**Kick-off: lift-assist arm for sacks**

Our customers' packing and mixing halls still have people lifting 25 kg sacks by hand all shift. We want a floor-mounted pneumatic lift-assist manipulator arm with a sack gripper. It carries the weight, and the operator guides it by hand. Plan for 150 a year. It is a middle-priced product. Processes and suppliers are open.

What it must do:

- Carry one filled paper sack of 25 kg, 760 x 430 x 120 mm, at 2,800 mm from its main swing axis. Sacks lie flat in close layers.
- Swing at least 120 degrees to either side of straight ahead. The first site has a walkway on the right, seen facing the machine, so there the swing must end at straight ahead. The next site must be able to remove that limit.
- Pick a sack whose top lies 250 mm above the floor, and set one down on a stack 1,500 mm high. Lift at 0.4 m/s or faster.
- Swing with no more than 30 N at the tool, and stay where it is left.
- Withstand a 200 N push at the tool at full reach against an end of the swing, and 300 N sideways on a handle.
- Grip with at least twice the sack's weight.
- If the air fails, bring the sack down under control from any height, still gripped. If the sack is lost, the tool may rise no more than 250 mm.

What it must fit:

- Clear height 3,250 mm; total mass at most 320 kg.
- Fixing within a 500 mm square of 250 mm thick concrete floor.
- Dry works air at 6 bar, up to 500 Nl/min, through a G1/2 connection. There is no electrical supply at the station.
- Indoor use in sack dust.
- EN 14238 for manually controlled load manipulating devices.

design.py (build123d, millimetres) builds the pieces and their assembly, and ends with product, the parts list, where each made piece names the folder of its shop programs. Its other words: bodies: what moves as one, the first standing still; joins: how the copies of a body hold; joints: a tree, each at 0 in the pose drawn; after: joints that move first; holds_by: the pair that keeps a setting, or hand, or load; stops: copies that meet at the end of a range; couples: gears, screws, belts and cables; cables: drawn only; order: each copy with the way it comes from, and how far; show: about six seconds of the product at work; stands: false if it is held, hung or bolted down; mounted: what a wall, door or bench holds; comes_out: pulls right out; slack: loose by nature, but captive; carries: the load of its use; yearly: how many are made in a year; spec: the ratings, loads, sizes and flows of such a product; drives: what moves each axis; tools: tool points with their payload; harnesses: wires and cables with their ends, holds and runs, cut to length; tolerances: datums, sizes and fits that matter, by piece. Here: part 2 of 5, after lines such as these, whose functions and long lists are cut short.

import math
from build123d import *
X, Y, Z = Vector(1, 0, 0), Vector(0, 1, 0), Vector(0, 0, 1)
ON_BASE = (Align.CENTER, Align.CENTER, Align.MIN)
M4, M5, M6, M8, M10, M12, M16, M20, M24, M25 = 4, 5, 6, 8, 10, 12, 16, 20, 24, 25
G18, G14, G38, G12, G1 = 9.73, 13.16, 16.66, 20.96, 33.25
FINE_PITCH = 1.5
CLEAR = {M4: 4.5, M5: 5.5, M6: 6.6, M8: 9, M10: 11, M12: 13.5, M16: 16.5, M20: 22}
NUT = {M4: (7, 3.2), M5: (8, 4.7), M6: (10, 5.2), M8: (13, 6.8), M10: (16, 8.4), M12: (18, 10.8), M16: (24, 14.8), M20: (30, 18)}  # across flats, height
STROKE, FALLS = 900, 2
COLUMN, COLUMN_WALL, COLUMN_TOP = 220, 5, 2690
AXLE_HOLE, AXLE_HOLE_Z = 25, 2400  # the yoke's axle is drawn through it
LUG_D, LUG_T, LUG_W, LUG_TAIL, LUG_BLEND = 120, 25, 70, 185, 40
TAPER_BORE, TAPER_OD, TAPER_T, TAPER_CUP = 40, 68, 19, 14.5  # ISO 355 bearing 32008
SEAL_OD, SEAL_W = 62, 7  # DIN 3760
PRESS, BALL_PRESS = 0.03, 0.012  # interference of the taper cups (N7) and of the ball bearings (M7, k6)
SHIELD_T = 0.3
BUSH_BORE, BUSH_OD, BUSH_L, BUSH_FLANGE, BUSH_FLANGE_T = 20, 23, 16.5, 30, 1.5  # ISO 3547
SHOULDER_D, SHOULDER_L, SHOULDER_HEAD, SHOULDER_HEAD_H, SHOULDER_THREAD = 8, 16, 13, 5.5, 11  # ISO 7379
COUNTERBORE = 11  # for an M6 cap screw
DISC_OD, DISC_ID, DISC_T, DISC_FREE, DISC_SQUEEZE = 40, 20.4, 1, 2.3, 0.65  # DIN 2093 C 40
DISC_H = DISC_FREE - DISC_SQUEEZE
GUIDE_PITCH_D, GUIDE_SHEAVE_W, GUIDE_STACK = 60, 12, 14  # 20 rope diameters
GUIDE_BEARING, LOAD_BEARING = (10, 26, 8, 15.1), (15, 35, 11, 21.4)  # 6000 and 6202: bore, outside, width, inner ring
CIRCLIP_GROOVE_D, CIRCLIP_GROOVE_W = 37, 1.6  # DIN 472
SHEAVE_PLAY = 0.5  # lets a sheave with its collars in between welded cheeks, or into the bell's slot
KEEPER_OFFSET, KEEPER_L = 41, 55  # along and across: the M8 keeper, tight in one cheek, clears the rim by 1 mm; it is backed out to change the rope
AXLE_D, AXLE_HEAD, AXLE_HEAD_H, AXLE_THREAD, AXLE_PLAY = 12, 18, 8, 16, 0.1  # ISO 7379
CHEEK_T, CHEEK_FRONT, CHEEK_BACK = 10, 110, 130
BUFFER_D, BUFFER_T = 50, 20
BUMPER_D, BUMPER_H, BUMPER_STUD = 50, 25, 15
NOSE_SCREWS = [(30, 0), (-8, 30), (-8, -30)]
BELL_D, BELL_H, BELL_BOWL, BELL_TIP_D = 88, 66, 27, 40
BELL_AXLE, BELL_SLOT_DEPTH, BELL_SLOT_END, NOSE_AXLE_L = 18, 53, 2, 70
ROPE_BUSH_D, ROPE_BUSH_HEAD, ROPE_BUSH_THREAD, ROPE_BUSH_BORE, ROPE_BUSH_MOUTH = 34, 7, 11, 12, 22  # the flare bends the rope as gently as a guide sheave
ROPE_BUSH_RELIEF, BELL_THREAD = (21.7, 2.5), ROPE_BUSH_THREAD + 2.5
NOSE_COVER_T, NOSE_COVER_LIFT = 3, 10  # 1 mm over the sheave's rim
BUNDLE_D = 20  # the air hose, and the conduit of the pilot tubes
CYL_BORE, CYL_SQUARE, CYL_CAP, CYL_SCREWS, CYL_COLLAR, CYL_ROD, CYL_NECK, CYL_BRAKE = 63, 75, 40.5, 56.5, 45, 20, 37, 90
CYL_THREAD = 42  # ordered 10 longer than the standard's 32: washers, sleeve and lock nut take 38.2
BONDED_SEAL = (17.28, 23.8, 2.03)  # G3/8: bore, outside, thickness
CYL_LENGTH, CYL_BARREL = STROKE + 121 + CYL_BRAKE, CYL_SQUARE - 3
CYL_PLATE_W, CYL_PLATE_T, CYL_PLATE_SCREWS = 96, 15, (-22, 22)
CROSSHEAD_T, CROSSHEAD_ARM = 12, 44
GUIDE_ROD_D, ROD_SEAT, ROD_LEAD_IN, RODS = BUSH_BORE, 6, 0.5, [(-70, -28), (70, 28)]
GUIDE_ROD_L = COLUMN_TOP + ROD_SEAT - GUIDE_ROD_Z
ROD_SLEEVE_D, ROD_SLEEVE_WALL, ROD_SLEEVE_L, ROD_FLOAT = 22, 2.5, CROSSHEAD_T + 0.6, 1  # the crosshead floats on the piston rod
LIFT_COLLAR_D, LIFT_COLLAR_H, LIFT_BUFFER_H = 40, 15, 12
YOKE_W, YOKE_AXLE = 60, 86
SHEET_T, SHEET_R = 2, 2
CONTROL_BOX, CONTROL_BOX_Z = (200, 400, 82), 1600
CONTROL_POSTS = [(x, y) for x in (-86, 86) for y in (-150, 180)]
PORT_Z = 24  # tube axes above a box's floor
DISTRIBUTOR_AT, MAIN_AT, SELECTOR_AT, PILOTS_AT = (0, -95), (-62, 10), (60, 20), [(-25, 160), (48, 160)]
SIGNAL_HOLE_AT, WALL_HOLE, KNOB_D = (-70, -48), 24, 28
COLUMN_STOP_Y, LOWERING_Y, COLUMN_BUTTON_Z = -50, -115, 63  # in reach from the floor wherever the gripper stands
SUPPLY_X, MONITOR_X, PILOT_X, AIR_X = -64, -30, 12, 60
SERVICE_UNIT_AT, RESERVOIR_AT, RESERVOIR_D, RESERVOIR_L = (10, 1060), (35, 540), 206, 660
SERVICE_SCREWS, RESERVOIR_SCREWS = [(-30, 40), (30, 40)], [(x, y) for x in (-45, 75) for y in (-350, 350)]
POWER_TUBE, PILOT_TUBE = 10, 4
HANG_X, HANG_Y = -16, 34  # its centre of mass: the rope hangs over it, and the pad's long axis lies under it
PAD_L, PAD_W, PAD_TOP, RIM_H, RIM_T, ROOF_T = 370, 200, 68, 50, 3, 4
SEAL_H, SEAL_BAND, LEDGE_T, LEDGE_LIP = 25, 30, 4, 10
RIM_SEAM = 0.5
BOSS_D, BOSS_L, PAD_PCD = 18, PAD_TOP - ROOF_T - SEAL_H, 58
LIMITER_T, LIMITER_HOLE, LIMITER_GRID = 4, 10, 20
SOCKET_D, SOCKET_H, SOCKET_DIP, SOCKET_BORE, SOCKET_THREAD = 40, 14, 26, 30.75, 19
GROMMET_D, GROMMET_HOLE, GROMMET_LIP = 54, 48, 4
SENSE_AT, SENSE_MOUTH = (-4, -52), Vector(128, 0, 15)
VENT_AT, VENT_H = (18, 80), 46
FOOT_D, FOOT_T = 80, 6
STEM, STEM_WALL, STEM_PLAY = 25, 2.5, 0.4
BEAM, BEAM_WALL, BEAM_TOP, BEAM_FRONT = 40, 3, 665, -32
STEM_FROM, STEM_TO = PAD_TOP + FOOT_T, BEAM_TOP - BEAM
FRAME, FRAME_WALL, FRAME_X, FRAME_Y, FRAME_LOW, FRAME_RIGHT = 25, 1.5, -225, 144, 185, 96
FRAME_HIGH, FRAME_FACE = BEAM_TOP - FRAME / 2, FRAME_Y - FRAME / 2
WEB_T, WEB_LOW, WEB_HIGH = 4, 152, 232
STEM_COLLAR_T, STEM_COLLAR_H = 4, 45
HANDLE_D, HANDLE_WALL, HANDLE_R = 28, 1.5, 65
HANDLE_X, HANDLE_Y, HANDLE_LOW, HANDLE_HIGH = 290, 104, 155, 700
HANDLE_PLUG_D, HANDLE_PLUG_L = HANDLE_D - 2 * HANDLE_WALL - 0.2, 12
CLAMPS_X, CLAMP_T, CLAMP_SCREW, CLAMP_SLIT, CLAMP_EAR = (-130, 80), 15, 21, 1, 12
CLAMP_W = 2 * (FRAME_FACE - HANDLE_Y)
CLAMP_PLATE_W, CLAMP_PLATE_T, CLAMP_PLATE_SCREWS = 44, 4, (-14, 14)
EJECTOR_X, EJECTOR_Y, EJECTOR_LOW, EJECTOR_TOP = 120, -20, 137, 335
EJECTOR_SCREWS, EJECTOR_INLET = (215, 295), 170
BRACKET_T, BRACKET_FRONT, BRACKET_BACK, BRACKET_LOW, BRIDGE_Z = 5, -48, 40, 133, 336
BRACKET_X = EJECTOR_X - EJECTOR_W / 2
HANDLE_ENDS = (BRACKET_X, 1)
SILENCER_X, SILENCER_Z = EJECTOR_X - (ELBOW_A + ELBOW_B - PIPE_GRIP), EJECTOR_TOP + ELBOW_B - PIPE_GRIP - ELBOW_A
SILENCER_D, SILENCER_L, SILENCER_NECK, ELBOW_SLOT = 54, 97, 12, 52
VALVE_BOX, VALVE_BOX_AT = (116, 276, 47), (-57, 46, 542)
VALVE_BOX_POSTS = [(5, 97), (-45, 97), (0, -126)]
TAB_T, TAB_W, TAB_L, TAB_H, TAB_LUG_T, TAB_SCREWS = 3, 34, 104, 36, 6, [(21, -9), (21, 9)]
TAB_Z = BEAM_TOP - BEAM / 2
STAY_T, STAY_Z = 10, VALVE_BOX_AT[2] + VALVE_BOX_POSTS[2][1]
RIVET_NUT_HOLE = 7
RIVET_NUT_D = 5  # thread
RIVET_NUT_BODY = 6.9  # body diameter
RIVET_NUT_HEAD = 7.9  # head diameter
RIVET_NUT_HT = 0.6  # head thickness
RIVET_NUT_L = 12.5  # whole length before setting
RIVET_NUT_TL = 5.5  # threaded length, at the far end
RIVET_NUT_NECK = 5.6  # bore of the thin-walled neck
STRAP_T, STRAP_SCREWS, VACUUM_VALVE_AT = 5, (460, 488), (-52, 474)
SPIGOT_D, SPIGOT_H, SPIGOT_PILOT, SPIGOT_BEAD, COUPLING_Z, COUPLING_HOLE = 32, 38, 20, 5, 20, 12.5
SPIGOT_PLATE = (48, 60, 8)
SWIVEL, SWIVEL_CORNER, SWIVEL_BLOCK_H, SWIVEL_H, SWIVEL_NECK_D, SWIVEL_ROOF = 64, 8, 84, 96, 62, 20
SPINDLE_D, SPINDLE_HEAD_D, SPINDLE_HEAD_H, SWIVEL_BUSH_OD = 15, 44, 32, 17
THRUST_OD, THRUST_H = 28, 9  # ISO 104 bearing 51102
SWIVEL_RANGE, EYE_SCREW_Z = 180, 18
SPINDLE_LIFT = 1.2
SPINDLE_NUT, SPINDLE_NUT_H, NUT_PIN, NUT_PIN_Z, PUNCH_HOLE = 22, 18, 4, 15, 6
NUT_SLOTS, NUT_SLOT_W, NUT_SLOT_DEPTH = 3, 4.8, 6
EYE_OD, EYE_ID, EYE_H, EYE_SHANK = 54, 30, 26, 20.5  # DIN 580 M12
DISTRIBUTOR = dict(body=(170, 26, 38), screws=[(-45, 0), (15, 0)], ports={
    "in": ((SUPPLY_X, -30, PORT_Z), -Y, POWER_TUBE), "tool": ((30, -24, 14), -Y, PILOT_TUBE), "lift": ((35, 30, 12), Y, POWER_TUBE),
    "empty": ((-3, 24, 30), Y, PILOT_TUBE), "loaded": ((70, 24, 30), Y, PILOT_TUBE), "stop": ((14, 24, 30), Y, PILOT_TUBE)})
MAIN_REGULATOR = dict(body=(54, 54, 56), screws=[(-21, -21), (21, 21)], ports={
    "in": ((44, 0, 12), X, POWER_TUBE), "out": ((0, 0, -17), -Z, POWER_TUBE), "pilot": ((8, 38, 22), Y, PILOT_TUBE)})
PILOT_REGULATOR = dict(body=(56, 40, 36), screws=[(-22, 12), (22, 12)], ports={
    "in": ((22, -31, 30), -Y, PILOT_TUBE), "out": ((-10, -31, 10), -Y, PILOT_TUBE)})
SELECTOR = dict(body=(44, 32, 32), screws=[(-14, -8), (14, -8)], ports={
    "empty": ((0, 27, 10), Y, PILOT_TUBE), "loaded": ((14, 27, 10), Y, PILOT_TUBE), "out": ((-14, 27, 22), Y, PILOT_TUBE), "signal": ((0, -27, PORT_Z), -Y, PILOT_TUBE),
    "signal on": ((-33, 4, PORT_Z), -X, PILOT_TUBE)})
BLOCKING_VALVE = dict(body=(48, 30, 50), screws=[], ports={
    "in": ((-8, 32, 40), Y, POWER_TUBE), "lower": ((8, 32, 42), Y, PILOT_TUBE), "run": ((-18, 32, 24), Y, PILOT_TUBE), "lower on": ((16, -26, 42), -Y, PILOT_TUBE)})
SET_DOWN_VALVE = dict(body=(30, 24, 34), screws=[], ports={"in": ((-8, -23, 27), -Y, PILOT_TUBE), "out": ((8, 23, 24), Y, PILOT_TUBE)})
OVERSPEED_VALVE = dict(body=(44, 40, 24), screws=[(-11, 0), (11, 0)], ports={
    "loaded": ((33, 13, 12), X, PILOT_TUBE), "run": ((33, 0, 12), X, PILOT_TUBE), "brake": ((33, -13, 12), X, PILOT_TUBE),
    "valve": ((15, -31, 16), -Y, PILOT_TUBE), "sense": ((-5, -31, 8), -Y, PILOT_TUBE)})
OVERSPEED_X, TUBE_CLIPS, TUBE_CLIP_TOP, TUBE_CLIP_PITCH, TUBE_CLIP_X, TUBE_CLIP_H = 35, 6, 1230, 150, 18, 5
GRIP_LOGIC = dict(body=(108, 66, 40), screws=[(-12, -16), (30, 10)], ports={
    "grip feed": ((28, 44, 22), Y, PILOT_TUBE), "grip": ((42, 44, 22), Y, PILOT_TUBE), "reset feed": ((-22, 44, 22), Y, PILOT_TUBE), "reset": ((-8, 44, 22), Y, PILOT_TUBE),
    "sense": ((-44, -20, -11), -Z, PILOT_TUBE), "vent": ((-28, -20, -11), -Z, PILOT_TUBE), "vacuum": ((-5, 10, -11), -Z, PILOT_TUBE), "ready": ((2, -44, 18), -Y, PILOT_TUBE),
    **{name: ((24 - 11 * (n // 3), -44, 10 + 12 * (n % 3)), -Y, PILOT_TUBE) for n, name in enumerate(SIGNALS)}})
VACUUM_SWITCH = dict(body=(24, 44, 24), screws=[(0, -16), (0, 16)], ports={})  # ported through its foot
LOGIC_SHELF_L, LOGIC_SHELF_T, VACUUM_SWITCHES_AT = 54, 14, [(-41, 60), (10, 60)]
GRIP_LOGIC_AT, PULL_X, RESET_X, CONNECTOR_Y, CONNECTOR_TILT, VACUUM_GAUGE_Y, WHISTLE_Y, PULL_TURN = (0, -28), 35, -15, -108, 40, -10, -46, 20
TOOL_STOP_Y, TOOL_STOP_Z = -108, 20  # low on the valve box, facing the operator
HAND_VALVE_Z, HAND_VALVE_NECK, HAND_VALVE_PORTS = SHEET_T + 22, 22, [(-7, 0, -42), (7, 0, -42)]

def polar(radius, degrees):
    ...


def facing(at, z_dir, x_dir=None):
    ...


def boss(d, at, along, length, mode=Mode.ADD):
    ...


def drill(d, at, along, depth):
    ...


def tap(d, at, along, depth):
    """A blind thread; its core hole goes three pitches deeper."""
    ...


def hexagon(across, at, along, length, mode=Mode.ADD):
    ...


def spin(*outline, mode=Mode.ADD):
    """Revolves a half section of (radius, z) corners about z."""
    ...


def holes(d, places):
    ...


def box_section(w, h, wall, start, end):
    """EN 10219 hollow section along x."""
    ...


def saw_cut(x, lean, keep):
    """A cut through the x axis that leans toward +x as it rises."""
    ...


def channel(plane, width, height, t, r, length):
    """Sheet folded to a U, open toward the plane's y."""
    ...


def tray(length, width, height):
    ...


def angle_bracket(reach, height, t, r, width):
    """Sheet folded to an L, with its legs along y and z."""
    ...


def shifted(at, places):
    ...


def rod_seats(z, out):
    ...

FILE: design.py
def make_rope_bell():
    """Carries the nose sheave's axle in both cheeks; the nose band shuts the axle in."""
    with BuildPart() as bell:
        with BuildSketch(Plane.XZ):
            with BuildLine():
                side = Polyline((BELL_TIP_D / 2, -BELL_H), (0, -BELL_H), (0, 0), (BELL_D / 2 - 1, 0), (BELL_D / 2, -1), (BELL_D / 2, BELL_BOWL - BELL_H))
                RadiusArc(side @ 1, side @ 0, 40)
            make_face()
        revolve(axis=Axis.Z)
        drill(M24, (0, 0, -BELL_H), Z, BELL_THREAD)
        drill(M24 - FINE_PITCH, (0, 0, -BELL_H), Z, BELL_THREAD + 3 * FINE_PITCH)
        with BuildSketch():
            with Locations((BELL_SLOT_END - BELL_D / 2, 0)):
                SlotCenterToCenter(BELL_D, GUIDE_STACK + SHEAVE_PLAY)
        extrude(amount=-BELL_SLOT_DEPTH, mode=Mode.SUBTRACT)
        drill(GUIDE_BEARING[0], (-GUIDE_PITCH_D / 2, -BELL_D / 2, -BELL_AXLE), Y, BELL_D)
        for x, y in NOSE_SCREWS:
            tap(M6, (x, y, 0), -Z, 14)
    return bell.part


def make_rope_bush():
    """The wearing mouth by which the rope draws the jib after the gripper."""
    r, head, neck, top = M24 / 2, ROPE_BUSH_D / 2, ROPE_BUSH_RELIEF[0] / 2, ROPE_BUSH_THREAD
    with BuildPart() as bush:
        with BuildSketch(Plane.XZ):
            with BuildLine():
                side = Polyline((ROPE_BUSH_BORE / 2, top - 1), (ROPE_BUSH_BORE / 2, top), (r - 1, top), (r, top - 1), (r, ROPE_BUSH_RELIEF[1]), (neck, ROPE_BUSH_RELIEF[1]), (neck, 0),
                                (head, 0), (head, 2 - ROPE_BUSH_HEAD), (head - 2, -ROPE_BUSH_HEAD), (ROPE_BUSH_MOUTH / 2, -ROPE_BUSH_HEAD))
                TangentArc(side @ 0, side @ 1, tangent=(0, -1))
            make_face()
        revolve(axis=Axis.Z)
    return bush.part


def make_nose_cover():
    """Keeps a slack rope in the nose sheave's groove."""
    (x, y), back = NOSE_SCREWS[1], -GUIDE_PITCH_D / 2 - 14
    with BuildPart() as cover:
        with BuildSketch() as outline:
            Polygon((x + 9, -y - 8), (x + 9, y + 8), (x - 9, y + 8), (back, 12), (back, -12), (x - 9, -y - 8), align=None)
            fillet(outline.vertices(), 6)
            holes(CLEAR[M6], NOSE_SCREWS[1:])
        extrude(amount=NOSE_COVER_T)
    return cover.part


# ---------------------------------------------------------------- lift drive


def make_guide_rod():
    with BuildPart() as rod:
        Cylinder(GUIDE_ROD_D / 2, GUIDE_ROD_L, align=ON_BASE)
        tap(M10, (0, 0, 0), Z, 25)
        tap(M10, (0, 0, GUIDE_ROD_L), -Z, 25)
    return rod.part


OVERSPEED_SEAT = facing((OVERSPEED_X, CYL_PLATE_W / 2, CYL_PLATE_T / 2), Y, -X)


def make_cylinder_plate():
    """The guide rods take the cylinder's pull; two screws through the column's wall steady the drive."""
    wall, half, tip = COLUMN / 2 - COLUMN_WALL, CYL_PLATE_W / 2, RODS[0][0] - 22
    with BuildPart() as plate:
        with BuildSketch() as outline:
            Polygon((tip, -half), (40, -half), (wall, -38), (wall, half), (-40, half), (tip, -10), align=None)
            fillet(outline.vertices(), 6)
            holes(CYL_COLLAR + 0.5, [(0, 0)])
            holes(CLEAR[M8], GridLocations(CYL_SCREWS, CYL_SCREWS, 2, 2).locations)
            holes(CLEAR[M10], RODS)
        extrude(amount=CYL_PLATE_T)
        rod_seats(CYL_PLATE_T, Z)
        for y in CYL_PLATE_SCREWS:
            tap(M8, (wall, y, CYL_PLATE_T / 2), -X, 16)
        for screw in OVERSPEED_VALVE["screws"]:
            tap(M4, (OVERSPEED_SEAT * Pos(*screw)).position, -Y, 10)
    return plate.part


def make_crosshead():
    with BuildPart() as plate:
        with BuildSketch():
            RectangleRounded(LUG_W + 2 * CHEEK_T + 12, YOKE_W, 5)
            SlotCenterPoint((0, 0), RODS[1], CROSSHEAD_ARM)
            holes(ROD_SLEEVE_D + 2 * ROD_FLOAT, [(0, 0)])
            holes(BUSH_OD, RODS)
        extrude(amount=CROSSHEAD_T)
    return plate.part


def make_rod_sleeve():
    return ring(ROD_SLEEVE_D - 2 * ROD_SLEEVE_WALL, ROD_SLEEVE_D, ROD_SLEEVE_L)


def make_yoke_cheek():
    foot, keeper = YOKE_W / 2 - 5, YOKE_AXLE - KEEPER_OFFSET
    with BuildPart() as cheek:
        with BuildSketch() as side:
            Polygon((-foot, 0), (foot, 0), (foot, YOKE_AXLE + 20), (-15, YOKE_AXLE + 20), (-KEEPER_OFFSET - 16, keeper), align=None)
            fillet(side.vertices().filter_by(lambda corner: corner.Y > 0), 12)
            holes(AXLE_D, [(0, YOKE_AXLE)])
            holes(M8, [(-KEEPER_OFFSET, keeper)])
        extrude(amount=CHEEK_T)
    return cheek.part


# ---------------------------------------------------------------- control box

CONTROL_VALVES = [(DISTRIBUTOR, DISTRIBUTOR_AT), (MAIN_REGULATOR, MAIN_AT), (SELECTOR, SELECTOR_AT), *[(PILOT_REGULATOR, at) for at in PILOTS_AT]]
CONTROL_SCREWS = [place for unit, at in CONTROL_VALVES for place in shifted(at, unit["screws"])]
LOGIC_SCREWS = shifted(GRIP_LOGIC_AT, GRIP_LOGIC["screws"])
PANEL_T, VALVE_FOOT = 5, 8
COLUMN_STOP_PLACE, LOWERING_PLACE = [facing((CONTROL_BOX[0] / 2, y, COLUMN_BUTTON_Z), X, -Y) for y in (COLUMN_STOP_Y, LOWERING_Y)]


def make_control_box():
    length, width, height = CONTROL_BOX
    with BuildPart() as box:
        tray(length, width, height)
        with Locations(*CONTROL_POSTS):
            Hole(CLEAR[M5] / 2)
        with Locations(MAIN_AT, SIGNAL_HOLE_AT):
            Hole(WALL_HOLE / 2)
        for x, d in GLANDS:
            drill(d + 0.5, (x, -width / 2, GLAND_Z), Y, SHEET_T)
        with Locations(COLUMN_STOP_PLACE, LOWERING_PLACE):
            Hole((HAND_VALVE_NECK + 0.5) / 2, SHEET_T)
    return box.part


GLANDS, GLAND_Z = [(SUPPLY_X, M20), (PILOT_X, 32), (AIR_X, 32), (MONITOR_X, M12)], SHEET_T + PANEL_T + PORT_Z


def make_valve_panel():
    with BuildPart() as panel:
        with BuildSketch():
            with Locations((0, 15)):
                RectangleRounded(CONTROL_BOX[0] - 10, CONTROL_BOX[1] - 48, 4)
            holes(CLEAR[M5], CONTROL_POSTS)
            holes(WALL_HOLE, [MAIN_AT, SIGNAL_HOLE_AT])
            holes(M4, CONTROL_SCREWS)
        extrude(amount=PANEL_T)
    return panel.part


def make_control_box_lid():
    with BuildPart() as lid:
        with BuildSketch():
            RectangleRounded(*CONTROL_BOX[:2], 3)
            holes(CLEAR[M5] + 0.5, CONTROL_POSTS)
            holes(43, [MAIN_AT])  # balance gauge
            holes(KNOB_D + 4, PILOTS_AT)  # the empty and the loaded balance are set from outside
        extrude(amount=SHEET_T)
    return lid.part


# ---------------------------------------------------------------- gripper

PAD_INSIDE = (PAD_L - 2 * RIM_T - 0.2, PAD_W - 2 * RIM_T - 0.2)
PAD_OPENING = (PAD_L - 2 * (RIM_T + SEAL_BAND), PAD_W - 2 * (RIM_T + SEAL_BAND))
PAD_SCREWS = [polar(PAD_PCD / 2, angle) for angle in (45, 135, 225, 315)]
PAD_PORTS = [(-EJECTOR_X, EJECTOR_Y), (EJECTOR_X, EJECTOR_Y)]


def pad_outline(length, width, mode=Mode.ADD):
    with Locations((0, HANG_Y)):
        SlotOverall(length, width, mode=mode)


def make_pad_roof():
    with BuildPart() as roof:
        with BuildSketch():
            pad_outline(*PAD_INSIDE)
            holes(GROMMET_HOLE, PAD_PORTS)
            holes(CLEAR[M8], PAD_SCREWS)
            holes(G18, [SENSE_AT])
            holes(G14, [VENT_AT])
        extrude(amount=ROOF_T)
    return roof.part


def make_pad_rim():
    with BuildPart() as rim:
        with BuildSketch():
            pad_outline(PAD_L, PAD_W)
            pad_outline(PAD_L - 2 * RIM_T, PAD_W - 2 * RIM_T, Mode.SUBTRACT)
            Rectangle(RIM_SEAM, PAD_W, align=(Align.CENTER, Align.MIN), mode=Mode.SUBTRACT)  # welded shut
        extrude(amount=RIM_H)
    return rim.part


def pad_ring(thickness, lip=0):
    with BuildPart() as ring:
        with BuildSketch():
            pad_outline(*PAD_INSIDE)
            pad_outline(PAD_OPENING[0] - 2 * lip, PAD_OPENING[1] - 2 * lip, Mode.SUBTRACT)
            holes(BOSS_D + 4, PAD_SCREWS)
        extrude(amount=thickness)
    return ring.part


def make_pad_ledge():
    return pad_ring(LEDGE_T, LEDGE_LIP)


def make_suction_pad_seal():
    return pad_ring(SEAL_H)


def make_pad_boss():
    """Blind from both ends, so that no screw leaks."""
    with BuildPart() as post:
        Cylinder(BOSS_D / 2, BOSS_L, align=ON_BASE)
        tap(M8, (0, 0, BOSS_L), -Z, 13)
        tap(M5, (0, 0, 0), Z, 10)
    return post.part


def make_pad_socket():
    """Hangs on the union and slides in the roof's grommet, which takes up what the pipe threads and the weldments stray."""
    r, thread = SOCKET_D / 2, SOCKET_H - SOCKET_THREAD
    with BuildPart() as socket:
        spin((SOCKET_BORE / 2, -SOCKET_DIP), (r - 1.5, -SOCKET_DIP), (r, 4 - SOCKET_DIP), (r, SOCKET_H), (G1 / 2, SOCKET_H), (G1 / 2, thread), (SOCKET_BORE / 2, thread))
    return socket.part


def make_limiter():
    """Keeps the sack from being drawn into the chamber; its edge bears on the ledge all round."""
    with BuildPart() as plate:
        with BuildSketch():
            pad_outline(PAD_OPENING[0] - 4, PAD_OPENING[1] - 4)
            holes(CLEAR[M5] + 0.5, PAD_SCREWS)
            with Locations((-80, HANG_Y), (80, HANG_Y)), GridLocations(LIMITER_GRID, LIMITER_GRID, 5, 4):
                Circle(LIMITER_HOLE / 2, mode=Mode.SUBTRACT)
        extrude(amount=LIMITER_T)
    return plate.part


def make_stem_foot():
    with BuildPart() as foot:
        with BuildSketch():
            Circle(FOOT_D / 2)
            holes(CLEAR[M8], PAD_SCREWS)
        extrude(amount=FOOT_T)
    return foot.part


def make_stem():
    with BuildPart() as stem:
        box_section(STEM, STEM, STEM_WALL, STEM_FROM, STEM_TO)
        for x in STRAP_SCREWS:
            drill(RIVET_NUT_HOLE, (x, -STEM / 2, 0), Y, STEM_WALL)
    return stem.part


def make_stem_collar():
    """Doubles the stem's wall where the web brings the frame's load in."""
    with BuildPart() as collar:
        channel(Plane.XZ, STEM + STEM_PLAY + 2 * STEM_COLLAR_T, STEM + STEM_COLLAR_T, STEM_COLLAR_T, 2 * STEM_WALL, STEM_COLLAR_H)
    return collar.part


def make_top_beam():
    with BuildPart() as beam:
        box_section(BEAM, BEAM, BEAM_WALL, BEAM_FRONT, FRAME_FACE)
    return beam.part


def make_spigot_plate():
    with BuildPart() as plate:
        with BuildSketch():
            RectangleRounded(*SPIGOT_PLATE[:2], 6)
            Circle(SPIGOT_PILOT / 2, mode=Mode.SUBTRACT)
        extrude(amount=SPIGOT_PLATE[2])
    return plate.part


def make_beam_cap():
    with BuildPart() as cap:
        with BuildSketch():
            RectangleRounded(BEAM - 2, BEAM - 2, 2 * BEAM_WALL - 1)
        extrude(amount=BEAM_WALL)
    return cap.part


def make_stem_web():
    low, high = FRAME_LOW - FRAME / 2, FRAME_LOW + FRAME / 2
    with BuildPart() as web:
        with BuildSketch():
            Polygon((STEM / 2, WEB_LOW), (FRAME_FACE - 10, WEB_LOW), (FRAME_FACE, low), (FRAME_FACE, high), (FRAME_FACE - 10, WEB_HIGH), (STEM / 2, WEB_HIGH), align=None)
        extrude(amount=WEB_T)
    return web.part


def frame_bar(length, mitred_end=False):
    with BuildPart() as bar:
        box_section(FRAME, FRAME, FRAME_WALL, -FRAME, length + FRAME * mitred_end)
        saw_cut(0, 45, Keep.TOP)
        if mitred_end:
            saw_cut(length, -45, Keep.BOTTOM)
    return bar.part


FRAME_BARS = {"top": FRAME_RIGHT - FRAME_X, "side": FRAME_HIGH - FRAME_LOW, "bottom": FRAME / 2 - FRAME_X}


def make_frame_top():
    with BuildPart() as bar:
        add(frame_bar(FRAME_BARS["top"]))
        for x in CLAMP_PLATE_SCREWS:
            drill(RIVET_NUT_HOLE, (CLAMPS_X[0] + x - FRAME_X, 0, FRAME / 2), -Z, FRAME_WALL)
    return bar.part


def make_frame_side():
    return frame_bar(FRAME_BARS["side"], mitred_end=True)


def make_frame_bottom():
    return frame_bar(FRAME_BARS["bottom"])


def make_ejector_cheek():
    top = BRIDGE_Z
    with BuildPart() as cheek:
        with BuildSketch() as outline:
            Polygon((BRACKET_FRONT, top), (BRACKET_FRONT, BRACKET_LOW), (FRAME_FACE, BRACKET_LOW), (FRAME_FACE, 205), (BRACKET_BACK, 305), (BRACKET_BACK, top), align=None)
            fillet(outline.vertices().filter_by(lambda corner: corner.Y < top), 5)
            holes(CLEAR[M8] + 1, [(HANDLE_Y, HANDLE_LOW)])
            holes(M5, [(EJECTOR_Y, z) for z in EJECTOR_SCREWS])
        extrude(amount=BRACKET_T)
    return cheek.part


def make_ejector_bridge():
    with BuildPart() as bridge:
        with BuildSketch():
            with Locations((0, BRACKET_FRONT)):
                Rectangle(2 * BRACKET_X, BRACKET_BACK - BRACKET_FRONT, align=(Align.CENTER, Align.MIN))
            RectangleRounded(STEM + STEM_PLAY, STEM + STEM_PLAY, 2 * STEM_WALL, mode=Mode.SUBTRACT)
            for x in (-SILENCER_X, SILENCER_X):
                with Locations((x, BRACKET_FRONT)):
                    SlotCenterToCenter(2 * (EJECTOR_Y - BRACKET_FRONT), ELBOW_SLOT, rotation=90, mode=Mode.SUBTRACT)
        extrude(amount=BRACKET_T)
    return bridge.part


def make_handle():
    with BuildPart() as handle:
        with BuildLine(Plane.XZ):
            FilletPolyline((HANDLE_ENDS[0], HANDLE_LOW), (HANDLE_X, HANDLE_LOW), (HANDLE_X, HANDLE_HIGH), (HANDLE_ENDS[1], HANDLE_HIGH), radius=HANDLE_R)
        with BuildSketch(Plane((HANDLE_ENDS[0], 0, HANDLE_LOW), z_dir=X)):
            Circle(HANDLE_D / 2)
            Circle(HANDLE_D / 2 - HANDLE_WALL, mode=Mode.SUBTRACT)
        sweep()
    return handle.part


def make_handle_plug():
    return ring(M8, HANDLE_PLUG_D, HANDLE_PLUG_L)


def make_clamp_base():
    with BuildPart() as base:
        with BuildSketch():
            half, low = CLAMP_W / 2, BEAM_TOP - FRAME - HANDLE_HIGH
            Polygon((-half, -CLAMP_SLIT), (-half, -30), (0, low), (half, low), (half, -CLAMP_SLIT), align=None)
            Circle(HANDLE_D / 2, mode=Mode.SUBTRACT)
        extrude(amount=CLAMP_T)
        for x in (-CLAMP_SCREW, CLAMP_SCREW):
            tap(M6, (x, -CLAMP_SLIT, CLAMP_T / 2), -Y, 14)
    return base.part


def make_clamp_cap():
    with BuildPart() as cap:
        with BuildSketch():
            half = CLAMP_W / 2
            Polygon((-half, CLAMP_SLIT), (half, CLAMP_SLIT), (half, CLAMP_EAR), (15, CLAMP_EAR), (15, 18), (8, 24), (-8, 24), (-15, 18), (-15, CLAMP_EAR), (-half, CLAMP_EAR), align=None)
            Circle(HANDLE_D / 2, mode=Mode.SUBTRACT)
        extrude(amount=CLAMP_T)
        for x in (-CLAMP_SCREW, CLAMP_SCREW):
            drill(CLEAR[M6], (x, 0, CLAMP_T / 2), Y, CLAMP_EAR)
    return cap.part


def make_clamp_plate():
    """Lies under the frame's top bar at the outer clamp."""
    with BuildPart() as plate:
        with BuildSketch():
            RectangleRounded(CLAMP_PLATE_W, FRAME, 3)
            holes(CLEAR[M5] + 0.5, [(x, 0) for x in CLAMP_PLATE_SCREWS])
        extrude(amount=CLAMP_PLATE_T)
    return plate.part


def make_coupling_spigot():
    r, pilot = SPIGOT_D / 2 - 0.2, SPIGOT_PILOT / 2 - 0.1
    with BuildPart() as spigot:
        spin((0, -6), (pilot - 0.5, -6), (pilot, -5.5), (pilot, 0), (r, 0), (r, SPIGOT_H - 1), (r - 1, SPIGOT_H), (0, SPIGOT_H))
        drill(COUPLING_HOLE, (-r, 0, COUPLING_Z), X, SPIGOT_D)
    return spigot.part


def make_swivel_housing():
    with BuildPart() as housing:
        with BuildSketch():
            RectangleRounded(SWIVEL, SWIVEL, SWIVEL_CORNER)
        extrude(amount=SWIVEL_BLOCK_H)
        Cylinder(SWIVEL_NECK_D / 2, SWIVEL_H, align=ON_BASE)
        drill(SWIVEL_BUSH_OD, (0, 0, 0), Z, SWIVEL_H)
        drill(SPIGOT_D, (0, 0, 0), Z, SWIVEL_H - SWIVEL_ROOF)
        chamfer(housing.faces().sort_by(Axis.Z)[0].inner_wires()[0].edges(), SPIGOT_BEAD)
        drill(COUPLING_HOLE, (-SWIVEL / 2, 0, COUPLING_Z), X, SWIVEL)
        drill(PUNCH_HOLE, (-SWIVEL / 2, 0, SWIVEL_H - SWIVEL_ROOF - THRUST_H - NUT_PIN_Z), X, SWIVEL)  # the nut's pin is driven and inspected through it
    return housing.part


SPINDLE_SHANK, SPINDLE_THREAD, SPINDLE_RELIEF = SPINDLE_LIFT + SWIVEL_ROOF + THRUST_H, 22, (9.4, 2.5)


def make_swivel_spindle():
    head, r, neck, end = SPINDLE_HEAD_D / 2, (SPINDLE_D + BALL_PRESS) / 2, -SPINDLE_SHANK - SPINDLE_RELIEF[1], -SPINDLE_SHANK - SPINDLE_THREAD
    with BuildPart() as spindle:
        spin((0, end), (M12 / 2 - 1.3, end), (M12 / 2, end + 1.3), (M12 / 2, neck), (SPINDLE_RELIEF[0] / 2, neck), (SPINDLE_RELIEF[0] / 2, -SPINDLE_SHANK),
             (r - 0.3, -SPINDLE_SHANK), (r, 0.3 - SPINDLE_SHANK), (r, 0), (head, 0), (head, SPINDLE_HEAD_H - 6), (head - 6, SPINDLE_HEAD_H), (0, SPINDLE_HEAD_H))
        tap(M12, (0, 0, SPINDLE_HEAD_H), -Z, EYE_SHANK + 2.5)
        drill(M6, (0, 0, EYE_SCREW_Z), Y, head)
        drill(NUT_PIN, (-r, 0, -SPINDLE_SHANK - NUT_PIN_Z), X, 2 * r)
    return spindle.part


def make_spindle_nut():
    """Carries the thrust bearing on its own face. Castellated: run up to the shoulder and eased back to the next slot, 0.3 mm at most, it takes the pin wherever the threads start."""
    with BuildPart() as nut:
        hexagon(SPINDLE_NUT, (0, 0, 0), Z, SPINDLE_NUT_H)
        Hole(M12 / 2)
        with BuildSketch(Plane.XY.offset(SPINDLE_NUT_H)), PolarLocations(0, NUT_SLOTS):
            Rectangle(NUT_SLOT_W, 2 * SPINDLE_NUT)
        extrude(amount=-NUT_SLOT_DEPTH, mode=Mode.SUBTRACT)
    return nut.part


PULL_PLACE, RESET_PLACE = [facing((x, VALVE_BOX[1] / 2, HAND_VALVE_Z), Y, X) for x in (PULL_X, RESET_X)]
TOOL_STOP_PLACE = facing((-VALVE_BOX[0] / 2, TOOL_STOP_Y, TOOL_STOP_Z), -X, Y)
CONNECTOR_PLACE = facing((VALVE_BOX[0] / 2, CONNECTOR_Y, HAND_VALVE_Z), X, Z) * Rot(0, 0, -CONNECTOR_TILT)
INSTRUMENT_PLACES = [facing((-VALVE_BOX[0] / 2, y, HAND_VALVE_Z), -X) for y in (VACUUM_GAUGE_Y, WHISTLE_Y)]
VALVE_BOX_FLOOR = [(CLEAR[M5], VALVE_BOX_POSTS), (CLEAR[M4], LOGIC_SCREWS), (12, shifted(GRIP_LOGIC_AT, [GRIP_LOGIC["ports"][n][0][:2] for n in ("sense", "vent", "vacuum")]))]


def make_valve_box():
    length, width, height = VALVE_BOX
    with BuildPart() as box:
        tray(length, width, height)
        for d, places in VALVE_BOX_FLOOR:
            with Locations(*places):
                Hole(d / 2)
        for d, places in ((HAND_VALVE_NECK + 0.5, [PULL_PLACE, RESET_PLACE, TOOL_STOP_PLACE]), (M25 + 0.5, [CONNECTOR_PLACE]), (17, INSTRUMENT_PLACES)):
            with Locations(*places):
                Hole(d / 2, SHEET_T)
    return box.part


def make_valve_box_lid():
    with BuildPart() as lid:
        with BuildSketch():
            RectangleRounded(*VALVE_BOX[:2], 3)
            holes(CLEAR[M5] + 0.5, VALVE_BOX_POSTS)
        extrude(amount=SHEET_T)
    return lid.part


def make_box_angle():
    with BuildPart() as angle:
        angle_bracket(TAB_W, TAB_L, TAB_T, TAB_T, TAB_H)
        for y, x in TAB_SCREWS:
            drill(CLEAR[M5] + 0.5, (x, y, 0), Z, TAB_T)
        for x, y in VALVE_BOX_POSTS[:2]:
            drill(CLEAR[M5] + 0.5, (VALVE_BOX_AT[2] + y - TAB_Z, 0, VALVE_BOX_AT[1] - x), Y, TAB_T)
    return angle.part


def make_box_lug():
    root, half = -VALVE_BOX_AT[0] - BEAM / 2, TAB_H / 2
    with BuildPart() as lug:
        with BuildSketch():
            Polygon((9, -half), (root - 5, -half), (root, 5 - half), (root, half - 5), (root - 5, half), (9, half), align=None)
            holes(M5, TAB_SCREWS)
        extrude(amount=TAB_LUG_T)
    return lug.part


def make_box_stay():
    """Holds the foot of the valve box to the stem."""
    x, y = VALVE_BOX_AT[:2]
    with BuildPart() as stay:
        with BuildSketch():
            Polygon((7, STEM / 2), (7, 30), (-17, y + 8), (x, y + 8), (x, y - 8), (-23, y - 8), (-7, 22), (-7, STEM / 2), align=None)
        extrude(amount=STAY_T)
        tap(M5, (x, y, STAY_T / 2), X, 12)
    return stay.part


VACUUM_VALVE, VACUUM_VALVE_SCREWS = (44, 36, 34), [(x, y) for x in (-16, 16) for y in (-12, 12)]


def make_valve_strap():
    with BuildPart() as strap:
        with BuildSketch():
            with Locations(VACUUM_VALVE_AT):
                RectangleRounded(VACUUM_VALVE[0] + 2, STRAP_SCREWS[1] - STRAP_SCREWS[0] + 12, 3)
            with Locations(*[(-14, z) for z in STRAP_SCREWS]):
                SlotOverall(64, 12)
            holes(CLEAR[M5], [(0, z) for z in STRAP_SCREWS])
            holes(M4, shifted(VACUUM_VALVE_AT, VACUUM_VALVE_SCREWS))
        extrude(amount=STRAP_T)
    return strap.part


# ---------------------------------------------------------------- standard parts


def shank(d, length):
    spin((0, 0), (0, -length), (d / 2 - 0.5, -length), (d / 2, 0.5 - length), (d / 2, 0))


def cap_screw(d, length):
    head, key = {M4: (7, 3), M5: (8.5, 4), M6: (10, 5), M8: (13, 6), M10: (16, 8)}[d]
    with BuildPart() as screw:
        shank(d, length)
        spin((0, 0), (head / 2, 0), (head / 2, 0.9 * d), (head / 2 - 0.1 * d, d), (0, d))
        hexagon(key, (0, 0, d), -Z, 0.55 * d, Mode.SUBTRACT)
    return screw.part


def button_screw(d, length):
    head, key = {M4: (7.6, 2.5), M5: (9.5, 3), M6: (10.5, 4), M8: (14, 5)}[d]
    with BuildPart() as screw:
        shank(d, length)
        spin((0, 0), (head / 2, 0), (head / 2, 0.08 * d), (0.45 * head, 0.22 * d), (0.22 * head, 0.55 * d), (0, 0.55 * d))
        hexagon(key, (0, 0, 0.55 * d), -Z, 0.3 * d, Mode.SUBTRACT)
    return screw.part


def set_screw(d, length):
    with BuildPart() as screw:
        shank(d, length)
        hexagon(d / 2, (0, 0, 0), -Z, 0.6 * d, Mode.SUBTRACT)
    return screw.part


def shoulder_screw(d, length, thread, thread_l, head, head_h):
    with BuildPart() as screw:
        shank(thread, thread_l)
        boss(d - 0.02, (0, 0, 0), Z, length)
        boss(head, (0, 0, length), Z, head_h)
        hexagon(d / 2, (0, 0, length + head_h), -Z, 0.6 * head_h, Mode.SUBTRACT)
    return screw.part


def make_shoulder_screw():
    return shoulder_screw(SHOULDER_D, SHOULDER_L, M6, SHOULDER_THREAD, SHOULDER_HEAD, SHOULDER_HEAD_H)


def make_axle_bolt():
    return shoulder_screw(AXLE_D, LUG_W + 2 * CHEEK_T, M10, AXLE_THREAD, AXLE_HEAD, AXLE_HEAD_H)


def make_rivet_nut_nut():
    with BuildPart() as nut:
        Cylinder(RIVET_NUT_HEAD / 2, RIVET_NUT_HT, align=(Align.CENTER, Align.CENTER, Align.MIN))
        Cylinder(RIVET_NUT_BODY / 2, RIVET_NUT_L - RIVET_NUT_HT, align=(Align.CENTER, Align.CENTER, Align.MAX))
        chamfer(nut.faces().sort_by(Axis.Z)[0].edges(), 0.4)
        with Locations((0, 0, (RIVET_NUT_HT - RIVET_NUT_L) / 2 - 0.3)):
            with PolarLocations(RIVET_NUT_BODY / 2, 24):  # straight knurl
                Box(0.3, 0.06 * RIVET_NUT_BODY, RIVET_NUT_L - RIVET_NUT_HT - 0.6, mode=Mode.SUBTRACT)
        Cylinder(RIVET_NUT_D / 2, 3 * RIVET_NUT_L, mode=Mode.SUBTRACT)
        with Locations((0, 0, RIVET_NUT_HT - RIVET_NUT_L + RIVET_NUT_TL)):  # the neck that folds
            Cylinder(RIVET_NUT_NECK / 2, RIVET_NUT_L, align=(Align.CENTER, Align.CENTER, Align.MIN), mode=Mode.SUBTRACT)
    return nut.part


def hex_bolt(d, length):
    with BuildPart() as bolt:
        shank(d, length)
        hexagon(NUT[d][0], (0, 0, 0), Z, {M8: 5.3, M10: 6.4, M12: 7.5, M16: 10}[d])
    return bolt.part


def hex_nut(d, insert=False, thin=False):
    across, height = NUT[d][0], d / 2 if thin else NUT[d][1]
    with BuildPart() as nut:
        hexagon(across, (0, 0, 0), Z, height)
        if insert:
            top = height + 0.3 * max(d, M5)
            spin((0, height), (0.47 * across, height), (0.4 * across, top), (0, top))
        Hole(d / 2)
    return nut.part


def ring(bore, outside, width):
    with BuildPart() as part:
        spin((bore / 2, 0), (outside / 2, 0), (outside / 2, width), (bore / 2, width))
    return part.part


def bearing_ring(bearing, outer):
    bore, outside, width, parting = bearing
    return ring(parting + 0.1, outside, width) if outer else ring(bore, parting, width)


def dowel(d, length):
    with BuildPart() as pin:
        Cylinder(d / 2, length, align=ON_BASE)
        chamfer(pin.edges().filter_by(GeomType.CIRCLE), d / 10)
    return pin.part


def spring_pin(d, length):
    with BuildPart() as pin:
        add(dowel(d, length))
        Hole(0.3 * d)
        Box(d, d / 8, length, align=(Align.MIN, Align.CENTER, Align.MIN), mode=Mode.SUBTRACT)
    return pin.part


def flanged_bush(bore, outside, length, flange, thickness):
    r = bore / 2 + 0.06
    with BuildPart() as bush:
        spin((r, thickness - length), (outside / 2 - 0.3, thickness - length), (outside / 2, thickness - length + 0.8), (outside / 2, 0), (flange / 2, 0), (flange / 2, thickness), (r, thickness))
    return bush.part


def make_taper_bearing_cup():
    with BuildPart() as cup:
        spin((28.25, 0), (TAPER_OD / 2 - 1, 0), (TAPER_OD / 2, 1), (TAPER_OD / 2, TAPER_CUP), (31.85, TAPER_CUP))
    return cup.part


def make_taper_bearing_cone():
    r = TAPER_BORE / 2
    with BuildPart() as cone:
        spin((r, 0), (23, 0), (23, 2.4), (22.3, 2.4), (24.8, 15.4), (27.2, 15.4), (27.2, TAPER_T), (r + 1, TAPER_T), (r, TAPER_T - 1))
        spin((22.4, 3.3), (28.67, 1.95), (31.78, 14.5), (24.8, 15.9))  # rollers in their cage
    return cone.part


def make_bearing_shield():
    """Clamped on the cone; its rim runs on the cup's face."""
    r, rim, drop = TAPER_BORE / 2, TAPER_OD / 2 - 0.7, TAPER_CUP - TAPER_T
    with BuildPart() as shield:
        spin((r, 0), (rim - 2, 0), (rim - SHIELD_T, -2), (rim - SHIELD_T, drop), (rim, drop), (rim, -1.9), (rim - 1.9, SHIELD_T), (r, SHIELD_T))
    return shield.part

def make_lip_seal():
    r, outer = TAPER_BORE / 2, SEAL_OD / 2
    with BuildPart() as seal:
        spin((outer - 0.7, 0), (outer, 0.7), (outer, SEAL_W - 0.7), (outer - 0.7, SEAL_W), (outer - 3, SEAL_W), (outer - 3, 2), (r + 2.5, 2), (r + 2.5, 6.5), (r + 1.5, 6.5), (r, 5), (r + 1.5, 2), (r + 1.5, 0))
    return seal.part


def make_pivot_nut():
    with BuildPart() as nut:
        add(ring(TAPER_BORE, 58, 11))
        with PolarLocations(29, 4):
            Box(5, 6, 30, mode=Mode.SUBTRACT)
    return nut.part


def make_disc_spring():
    with BuildPart() as disc:
        spin((DISC_OD / 2, 0), (DISC_OD / 2, DISC_T), (DISC_ID / 2, DISC_H), (DISC_ID / 2, DISC_H - DISC_T))
    return disc.part


COLLAR_SCREW = Vector((LIFT_COLLAR_D + GUIDE_ROD_D) / 4, 6, LIFT_COLLAR_H / 2)


def make_lift_collar():
    with BuildPart() as clamp:
        add(ring(GUIDE_ROD_D, LIFT_COLLAR_D, LIFT_COLLAR_H))
        Box(LIFT_COLLAR_D, 1.6, LIFT_COLLAR_H, align=(Align.MIN, Align.CENTER, Align.MIN), mode=Mode.SUBTRACT)
        drill(COUNTERBORE, COLLAR_SCREW, Y, LIFT_COLLAR_D)
        drill(CLEAR[M6], COLLAR_SCREW, -Y, COLLAR_SCREW.Y)
        drill(M6, COLLAR_SCREW, -Y, LIFT_COLLAR_D)
    return clamp.part


def make_hole_plug():
    r = AXLE_HOLE / 2
    with BuildPart() as plug:
        spin((0, 0), (r - 1.3, 0), (r - 1.3, -10), (r - 0.6, -10), (r + 0.5, -COLUMN_WALL), (r, -COLUMN_WALL), (r, 0), (r + 2.5, 0), (r + 2.5, 1.5), (0, 1.5))
    return plug.part


def make_grease_nipple():
    with BuildPart() as nipple:
        shank(M6, 5.5)
        hexagon(7, (0, 0, 0), Z, 3)
        spin((0, 3), (2.4, 3), (2.4, 6), (3.25, 7.5), (2.2, 10.5), (0, 10.5))
    return nipple.part


def make_circlip():
    with BuildPart() as clip:
        with BuildSketch():
            Circle(CIRCLIP_GROOVE_D / 2)
            holes(31.4, [(0, -0.6)])
            Rectangle(6.8, 20, align=(Align.CENTER, Align.MAX), mode=Mode.SUBTRACT)
        extrude(amount=1.5)
    return clip.part


def make_thrust_housing_washer():
    return ring(SPINDLE_D + 1, THRUST_OD, 2.2)


def make_thrust_shaft_washer():
    with BuildPart() as washer:
        add(ring(SPINDLE_D, THRUST_OD - 0.2, 3))
        with Locations((0, 0, 4.4)), PolarLocations((SPINDLE_D + THRUST_OD) / 4, 12):
            Sphere(2.38)
    return washer.part


def make_eye_bolt():
    with BuildPart() as bolt:
        with Locations(facing((0, 0, EYE_H), Y)):
            Torus((EYE_OD + EYE_ID) / 4, (EYE_OD - EYE_ID) / 4)
        spin((0, 0), (15, 0), (15, 4), (10, 10), (0, 10))
        shank(M12, EYE_SHANK)
        spin((M12 / 2, 0), (15, 0), (15, -2), (M12 / 2, -2), mode=Mode.SUBTRACT)
    return bolt.part


def make_stop_buffer():
    with BuildPart() as buffer:
        Cylinder(BUFFER_D / 2, BUFFER_T, align=ON_BASE)
        fillet(buffer.edges().sort_by(Axis.Z)[0], 3)
        drill(M12, (0, 0, BUFFER_T), -Z, 10)
    return buffer.part


def make_bumper():
    with BuildPart() as bumper:
        Cone(BUMPER_D / 2, BUMPER_D / 2 - 2, BUMPER_H, align=ON_BASE)
        shank(M10, BUMPER_STUD)
    return bumper.part


def standoff(length):
    with BuildPart() as post:
        hexagon(NUT[M5][0], (0, 0, 0), Z, length)
        shank(M5, 12)
        drill(M5, (0, 0, length), -Z, 12)
    return post.part


def make_tube_plug():
    with BuildPart() as plug:
        with BuildSketch():
            RectangleRounded(FRAME, FRAME, 2 * FRAME_WALL)
        extrude(amount=5)
        with BuildSketch():
            RectangleRounded(FRAME - 2 * FRAME_WALL, FRAME - 2 * FRAME_WALL, FRAME_WALL)
            Rectangle(17, 17, mode=Mode.SUBTRACT)
        extrude(amount=-12)
    return plug.part


# ---------------------------------------------------------------- bought units

CYL_PORT = facing((0, CYL_SQUARE / 2, -CYL_BRAKE - CYL_CAP / 2), Y, -X)
BRAKE_MOUTH = Vector(-22, CYL_SQUARE / 2 + 22, -35)
CYL_VENT = facing((0, CYL_SQUARE / 2, CYL_CAP / 2 - CYL_LENGTH), Y, -X)
CYL_SCREW_PLACES = [(x, y) for x in (-CYL_SCREWS / 2, CYL_SCREWS / 2) for y in (-CYL_SCREWS / 2, CYL_SCREWS / 2)]


def make_lift_cylinder():
    with BuildPart() as body:
        with BuildSketch():
            RectangleRounded(CYL_SQUARE + 5, CYL_SQUARE + 5, 7.5)
        extrude(amount=-CYL_BRAKE)
        boss(18, BRAKE_MOUTH + Vector(0, 8, -20), -Y, 30)  # the brake's quick-exhaust valve
        push_in(BRAKE_MOUTH, Z, PILOT_TUBE)
        with BuildSketch(Plane.XY.offset(-CYL_BRAKE), Plane.XY.offset(CYL_CAP - CYL_LENGTH)):
            RectangleRounded(CYL_SQUARE, CYL_SQUARE, 7.5)
        extrude(amount=-CYL_CAP)
        with BuildSketch(Plane.XY.offset(-CYL_CAP)):
            RectangleRounded(CYL_BARREL, CYL_BARREL, 9)
        extrude(amount=2 * CYL_CAP - CYL_LENGTH)
        boss(CYL_COLLAR, (0, 0, 0), Z, 27)
        drill(CYL_BORE, (0, 0, -CYL_BRAKE - CYL_CAP), -Z, CYL_LENGTH - CYL_BRAKE - 2 * CYL_CAP)
        drill(CYL_ROD + 0.2, (0, 0, 27), -Z, CYL_BRAKE + 2 * CYL_CAP)
        for x, y in CYL_SCREW_PLACES:
            drill(M8, (x, y, 0), -Z, 16)
        with Locations(CYL_PORT, CYL_VENT):
            Hole(G38 / 2, 10)
    return body.part


def make_piston_rod():
    low = CYL_CAP - CYL_LENGTH
    with BuildPart() as rod:
        boss(CYL_BORE - 0.2, (0, 0, low), Z, CYL_LENGTH - CYL_BRAKE - 2 * CYL_CAP - STROKE)
        boss(CYL_ROD, (0, 0, low), Z, CYL_NECK - low)
        boss(M16, (0, 0, CYL_NECK), Z, CYL_THREAD)
    return rod.part


def make_breather():
    with BuildPart() as breather:
        shank(G38, 8)
        hexagon(19, (0, 0, 0), Z, 5)
        spin((0, 5), (8, 5), (8, 20), (2.5, 20), (2.5, 32), (0, 32))
        hexagon(8, (0, 0, 20), Z, 4)  # locks the needle
    return breather.part


TEE_AXIS = 22
BREATHER_SEAT, TEE_MOUTH = facing((-24, 0, TEE_AXIS), -X), Vector(0, 26, TEE_AXIS)


def make_breather_tee():
    """Its body swivels on the stud, and is turned to face the hand hole."""
    with BuildPart() as tee:
        shank(G38, 8)
        hexagon(22, (0, 0, 0), Z, 8)
        boss(20, (0, 0, 0), Z, TEE_AXIS + 13)
        hexagon(21, BREATHER_SEAT.position, X, 24)
        drill(G38, BREATHER_SEAT.position, X, 11)
        push_in(TEE_MOUTH, Y, PILOT_TUBE)
    return tee.part


def push_in(mouth, out, tube, length=18):
    boss(tube + 5, mouth, -out, length)
    drill(tube, mouth, -out, 1.5)


def valve_block(unit):
    with BuildSketch() as plan:
        RectangleRounded(*unit["body"][:2], 3)
    extrude(plan.sketch, unit["body"][2])
    for port in unit["ports"].values():
        push_in(*port)
    for x, y in unit["screws"]:
        drill(CLEAR[M4], (x, y, 0), Z, VALVE_FOOT)
        drill(8, (x, y, VALVE_FOOT), Z, unit["body"][2])


HOSE_PORT, HOSE_TAIL_L = Vector(AIR_X, -DISTRIBUTOR["body"][1] / 2, PORT_Z), 42


def make_hose_tail():
    with BuildPart() as tail:
        shank(G38, 8)
        hexagon(19, (0, 0, 0), Z, 8)
        boss(16, (0, 0, 0), Z, 14)
        boss(BUNDLE_D + 5, (0, 0, HOSE_TAIL_L), -Z, 30)  # the ferrule with the hose's end in it
        drill(BUNDLE_D, (0, 0, HOSE_TAIL_L), -Z, 1.5)
    return tail.part


def make_distributor():
    with BuildPart() as unit:
        valve_block(DISTRIBUTOR)
        drill(G38, HOSE_PORT, Y, 11)
    return unit.part


def make_main_regulator():
    with BuildPart() as unit:
        valve_block(MAIN_REGULATOR)
        drill(G18, (0, 0, MAIN_REGULATOR["body"][2]), -Z, 10)
    return unit.part


def make_pilot_regulator():
    with BuildPart() as unit:
        valve_block(PILOT_REGULATOR)
        spin((0, 36), (16, 36), (12, 50), (5, 50), (5, 68), (KNOB_D / 2, 68), (KNOB_D / 2, 92), (0, 92))  # bonnet and knob
    return unit.part


def make_selector_valve():
    with BuildPart() as unit:
        valve_block(SELECTOR)
    return unit.part


SENSOR_PORT = facing((BLOCKING_VALVE["body"][0] / 2, 0, 34), X, -Z)
BANJO_GRIP = BLOCKING_VALVE["body"][2] + 2 * BONDED_SEAL[2]


def make_blocking_valve():
    """A banjo: the body stands still under the brake's housing, and only the hollow bolt is turned."""
    with BuildPart() as unit:
        valve_block(BLOCKING_VALVE)
        boss(14, (0, 0, 37), -Y, 38)  # lowering throttle
        boss(8, (-8, 23, 40), Z, 14)  # one-way throttle for the guided descent, set through the cylinder window
        drill(BONDED_SEAL[0], (0, 0, 0), Z, BLOCKING_VALVE["body"][2])
        drill(G18, SENSOR_PORT.position, -X, 8)
    return unit.part


def make_banjo_bolt():
    with BuildPart() as bolt:
        shank(G38, BANJO_GRIP + 8)
        boss(BONDED_SEAL[1] + 1, (0, 0, 0), Z, 2)
        hexagon(19, (0, 0, 0), Z, 8)
        drill(9, (0, 0, -8), -Z, BANJO_GRIP)
        drill(7, (0, -G38, -14), Y, 2 * G38)
    return bolt.part


def make_overspeed_valve():
    with BuildPart() as unit:
        valve_block(OVERSPEED_VALVE)
    return unit.part


def make_set_down_valve():
    with BuildPart() as unit:
        valve_block(SET_DOWN_VALVE)
        shank(G18, 6)
    return unit.part


LOGIC_GAUGE, LOGIC_WHISTLE = [Vector(-GRIP_LOGIC["body"][0] / 2, y - GRIP_LOGIC_AT[1], HAND_VALVE_Z - SHEET_T) for y in (VACUUM_GAUGE_Y, WHISTLE_Y)]
SWITCH_SCREWS = [(x, y, LOGIC_SHELF_T) for at in VACUUM_SWITCHES_AT for x, y in shifted(at, VACUUM_SWITCH["screws"])]


def make_grip_logic():
    length, width = GRIP_LOGIC["body"][:2]
    with BuildPart() as unit:
        with BuildSketch():
            RectangleRounded(length, width / 2 + LOGIC_SHELF_L, 3, align=(Align.CENTER, Align.MIN))
        extrude(amount=LOGIC_SHELF_T)
        valve_block(GRIP_LOGIC)
        for port in (LOGIC_GAUGE, LOGIC_WHISTLE):
            drill(G18, port, X, 10)
        for screw in SWITCH_SCREWS:
            drill(M4, screw, -Z, 10)
    return unit.part


def make_vacuum_switch():
    with BuildPart() as unit:
        valve_block(VACUUM_SWITCH)
    return unit.part


def make_whistle():
    with BuildPart() as whistle:
        shank(G18, 8)
        boss(13, (0, 0, 0), Z, 28)
        hexagon(13, (0, 0, 8), Z, 6)
        drill(9, (0, 0, 28), -Z, 12)
    return whistle.part


def make_gauge():
    with BuildPart() as gauge:
        shank(G18, 8)
        spin((0, 0), (7, 0), (7, 8), (20, 8), (20, 30), (18, 30), (18, 28), (0, 28))
    return gauge.part


SERVICE_OUT, SERVICE_IN, MONITOR_OUT = Vector(-78, -28, 40), Vector(65, 0, 40), Vector(22, -68, 40)
RESERVOIR_PORTS = [Vector(x, RESERVOIR_L / 2 + 30, RESERVOIR_D / 2 + 5) for x in (-25, 25)]


def make_service_unit():
    with BuildPart() as unit:
        with Locations((0, 12, 0)):
            Box(80, 80, 4, align=ON_BASE)  # wall bracket
        with Locations((0, 0, 4)):
            Box(2 * SERVICE_IN.X, 56, 66, align=ON_BASE)
        boss(52, (-28, 0, 40), -Y, 140)  # filter bowl
        boss(40, (-28, 0, 48), Y, 30)  # pressure knob
        boss(34, (35, 0, 70), Z, 22)  # lockable shut-off knob
        boss(42, (-28, 0, 70), Z, 24)  # gauge
        boss(18, (0, 0, 40), -X, 9 - SERVICE_OUT.X)
        push_in(SERVICE_OUT, -Y, POWER_TUBE, 28)
        boss(26, MONITOR_OUT + Y * 11, Y, 30)  # pressure monitor
        push_in(MONITOR_OUT, -Y, PILOT_TUBE)
        drill(G12, SERVICE_IN, -X, 14)
        for x, y in SERVICE_SCREWS:
            drill(CLEAR[M5] + 0.5, (x, y, 0), Z, 4)
    return unit.part


def make_reservoir():
    with BuildPart() as tank:
        boss(RESERVOIR_D, (0, -RESERVOIR_L / 2, RESERVOIR_PORTS[0].Z), Y, RESERVOIR_L)
        fillet(tank.edges().filter_by(GeomType.CIRCLE), 60)
        (left, low), (right, high) = RESERVOIR_SCREWS[0], RESERVOIR_SCREWS[-1]
        with Locations((left, 0), (right, 0)):
            Box(24, high - low + 24, 4, align=ON_BASE)  # rails
        with Locations(((left + right) / 2, -RESERVOIR_L / 3), ((left + right) / 2, RESERVOIR_L / 3)):
            Box(right - left, 24, 36, align=ON_BASE)  # saddles
        hexagon(14, (0, -RESERVOIR_L / 2, RESERVOIR_PORTS[0].Z), -Y, 18)  # drain cock: vents what the check valve shuts in
        for mouth in RESERVOIR_PORTS:
            push_in(mouth, Y, POWER_TUBE, 32)
        for x, y in RESERVOIR_SCREWS:
            drill(CLEAR[M5] + 1, (x, y, 0), Z, 4)
    return tank.part


def make_tube_grommet():
    r, grip = WALL_HOLE / 2, PANEL_T + SHEET_T + COLUMN_WALL
    with BuildPart() as grommet:
        spin((r - 2, -grip - 3), (r - 1, -grip - 3), (r + 0.8, -grip), (r, -grip), (r, 0), (r + 3, 0), (r + 3, 2), (r - 2, 2))
    return grommet.part


GLAND_NUT_H = 4


def gland(thread, bore):
    with BuildPart() as fitting:
        boss(thread, (0, 0, 0), -Z, 9)
        hexagon(thread + 4, (0, 0, 0), Z, 6)
        boss(thread + 2, (0, 0, 0), Z, 22)
        Hole(bore / 2)
    return fitting.part


def gland_nut(thread):
    with BuildPart() as nut:
        hexagon(thread + 5, (0, 0, 0), Z, GLAND_NUT_H)
        Hole(thread / 2)
    return nut.part
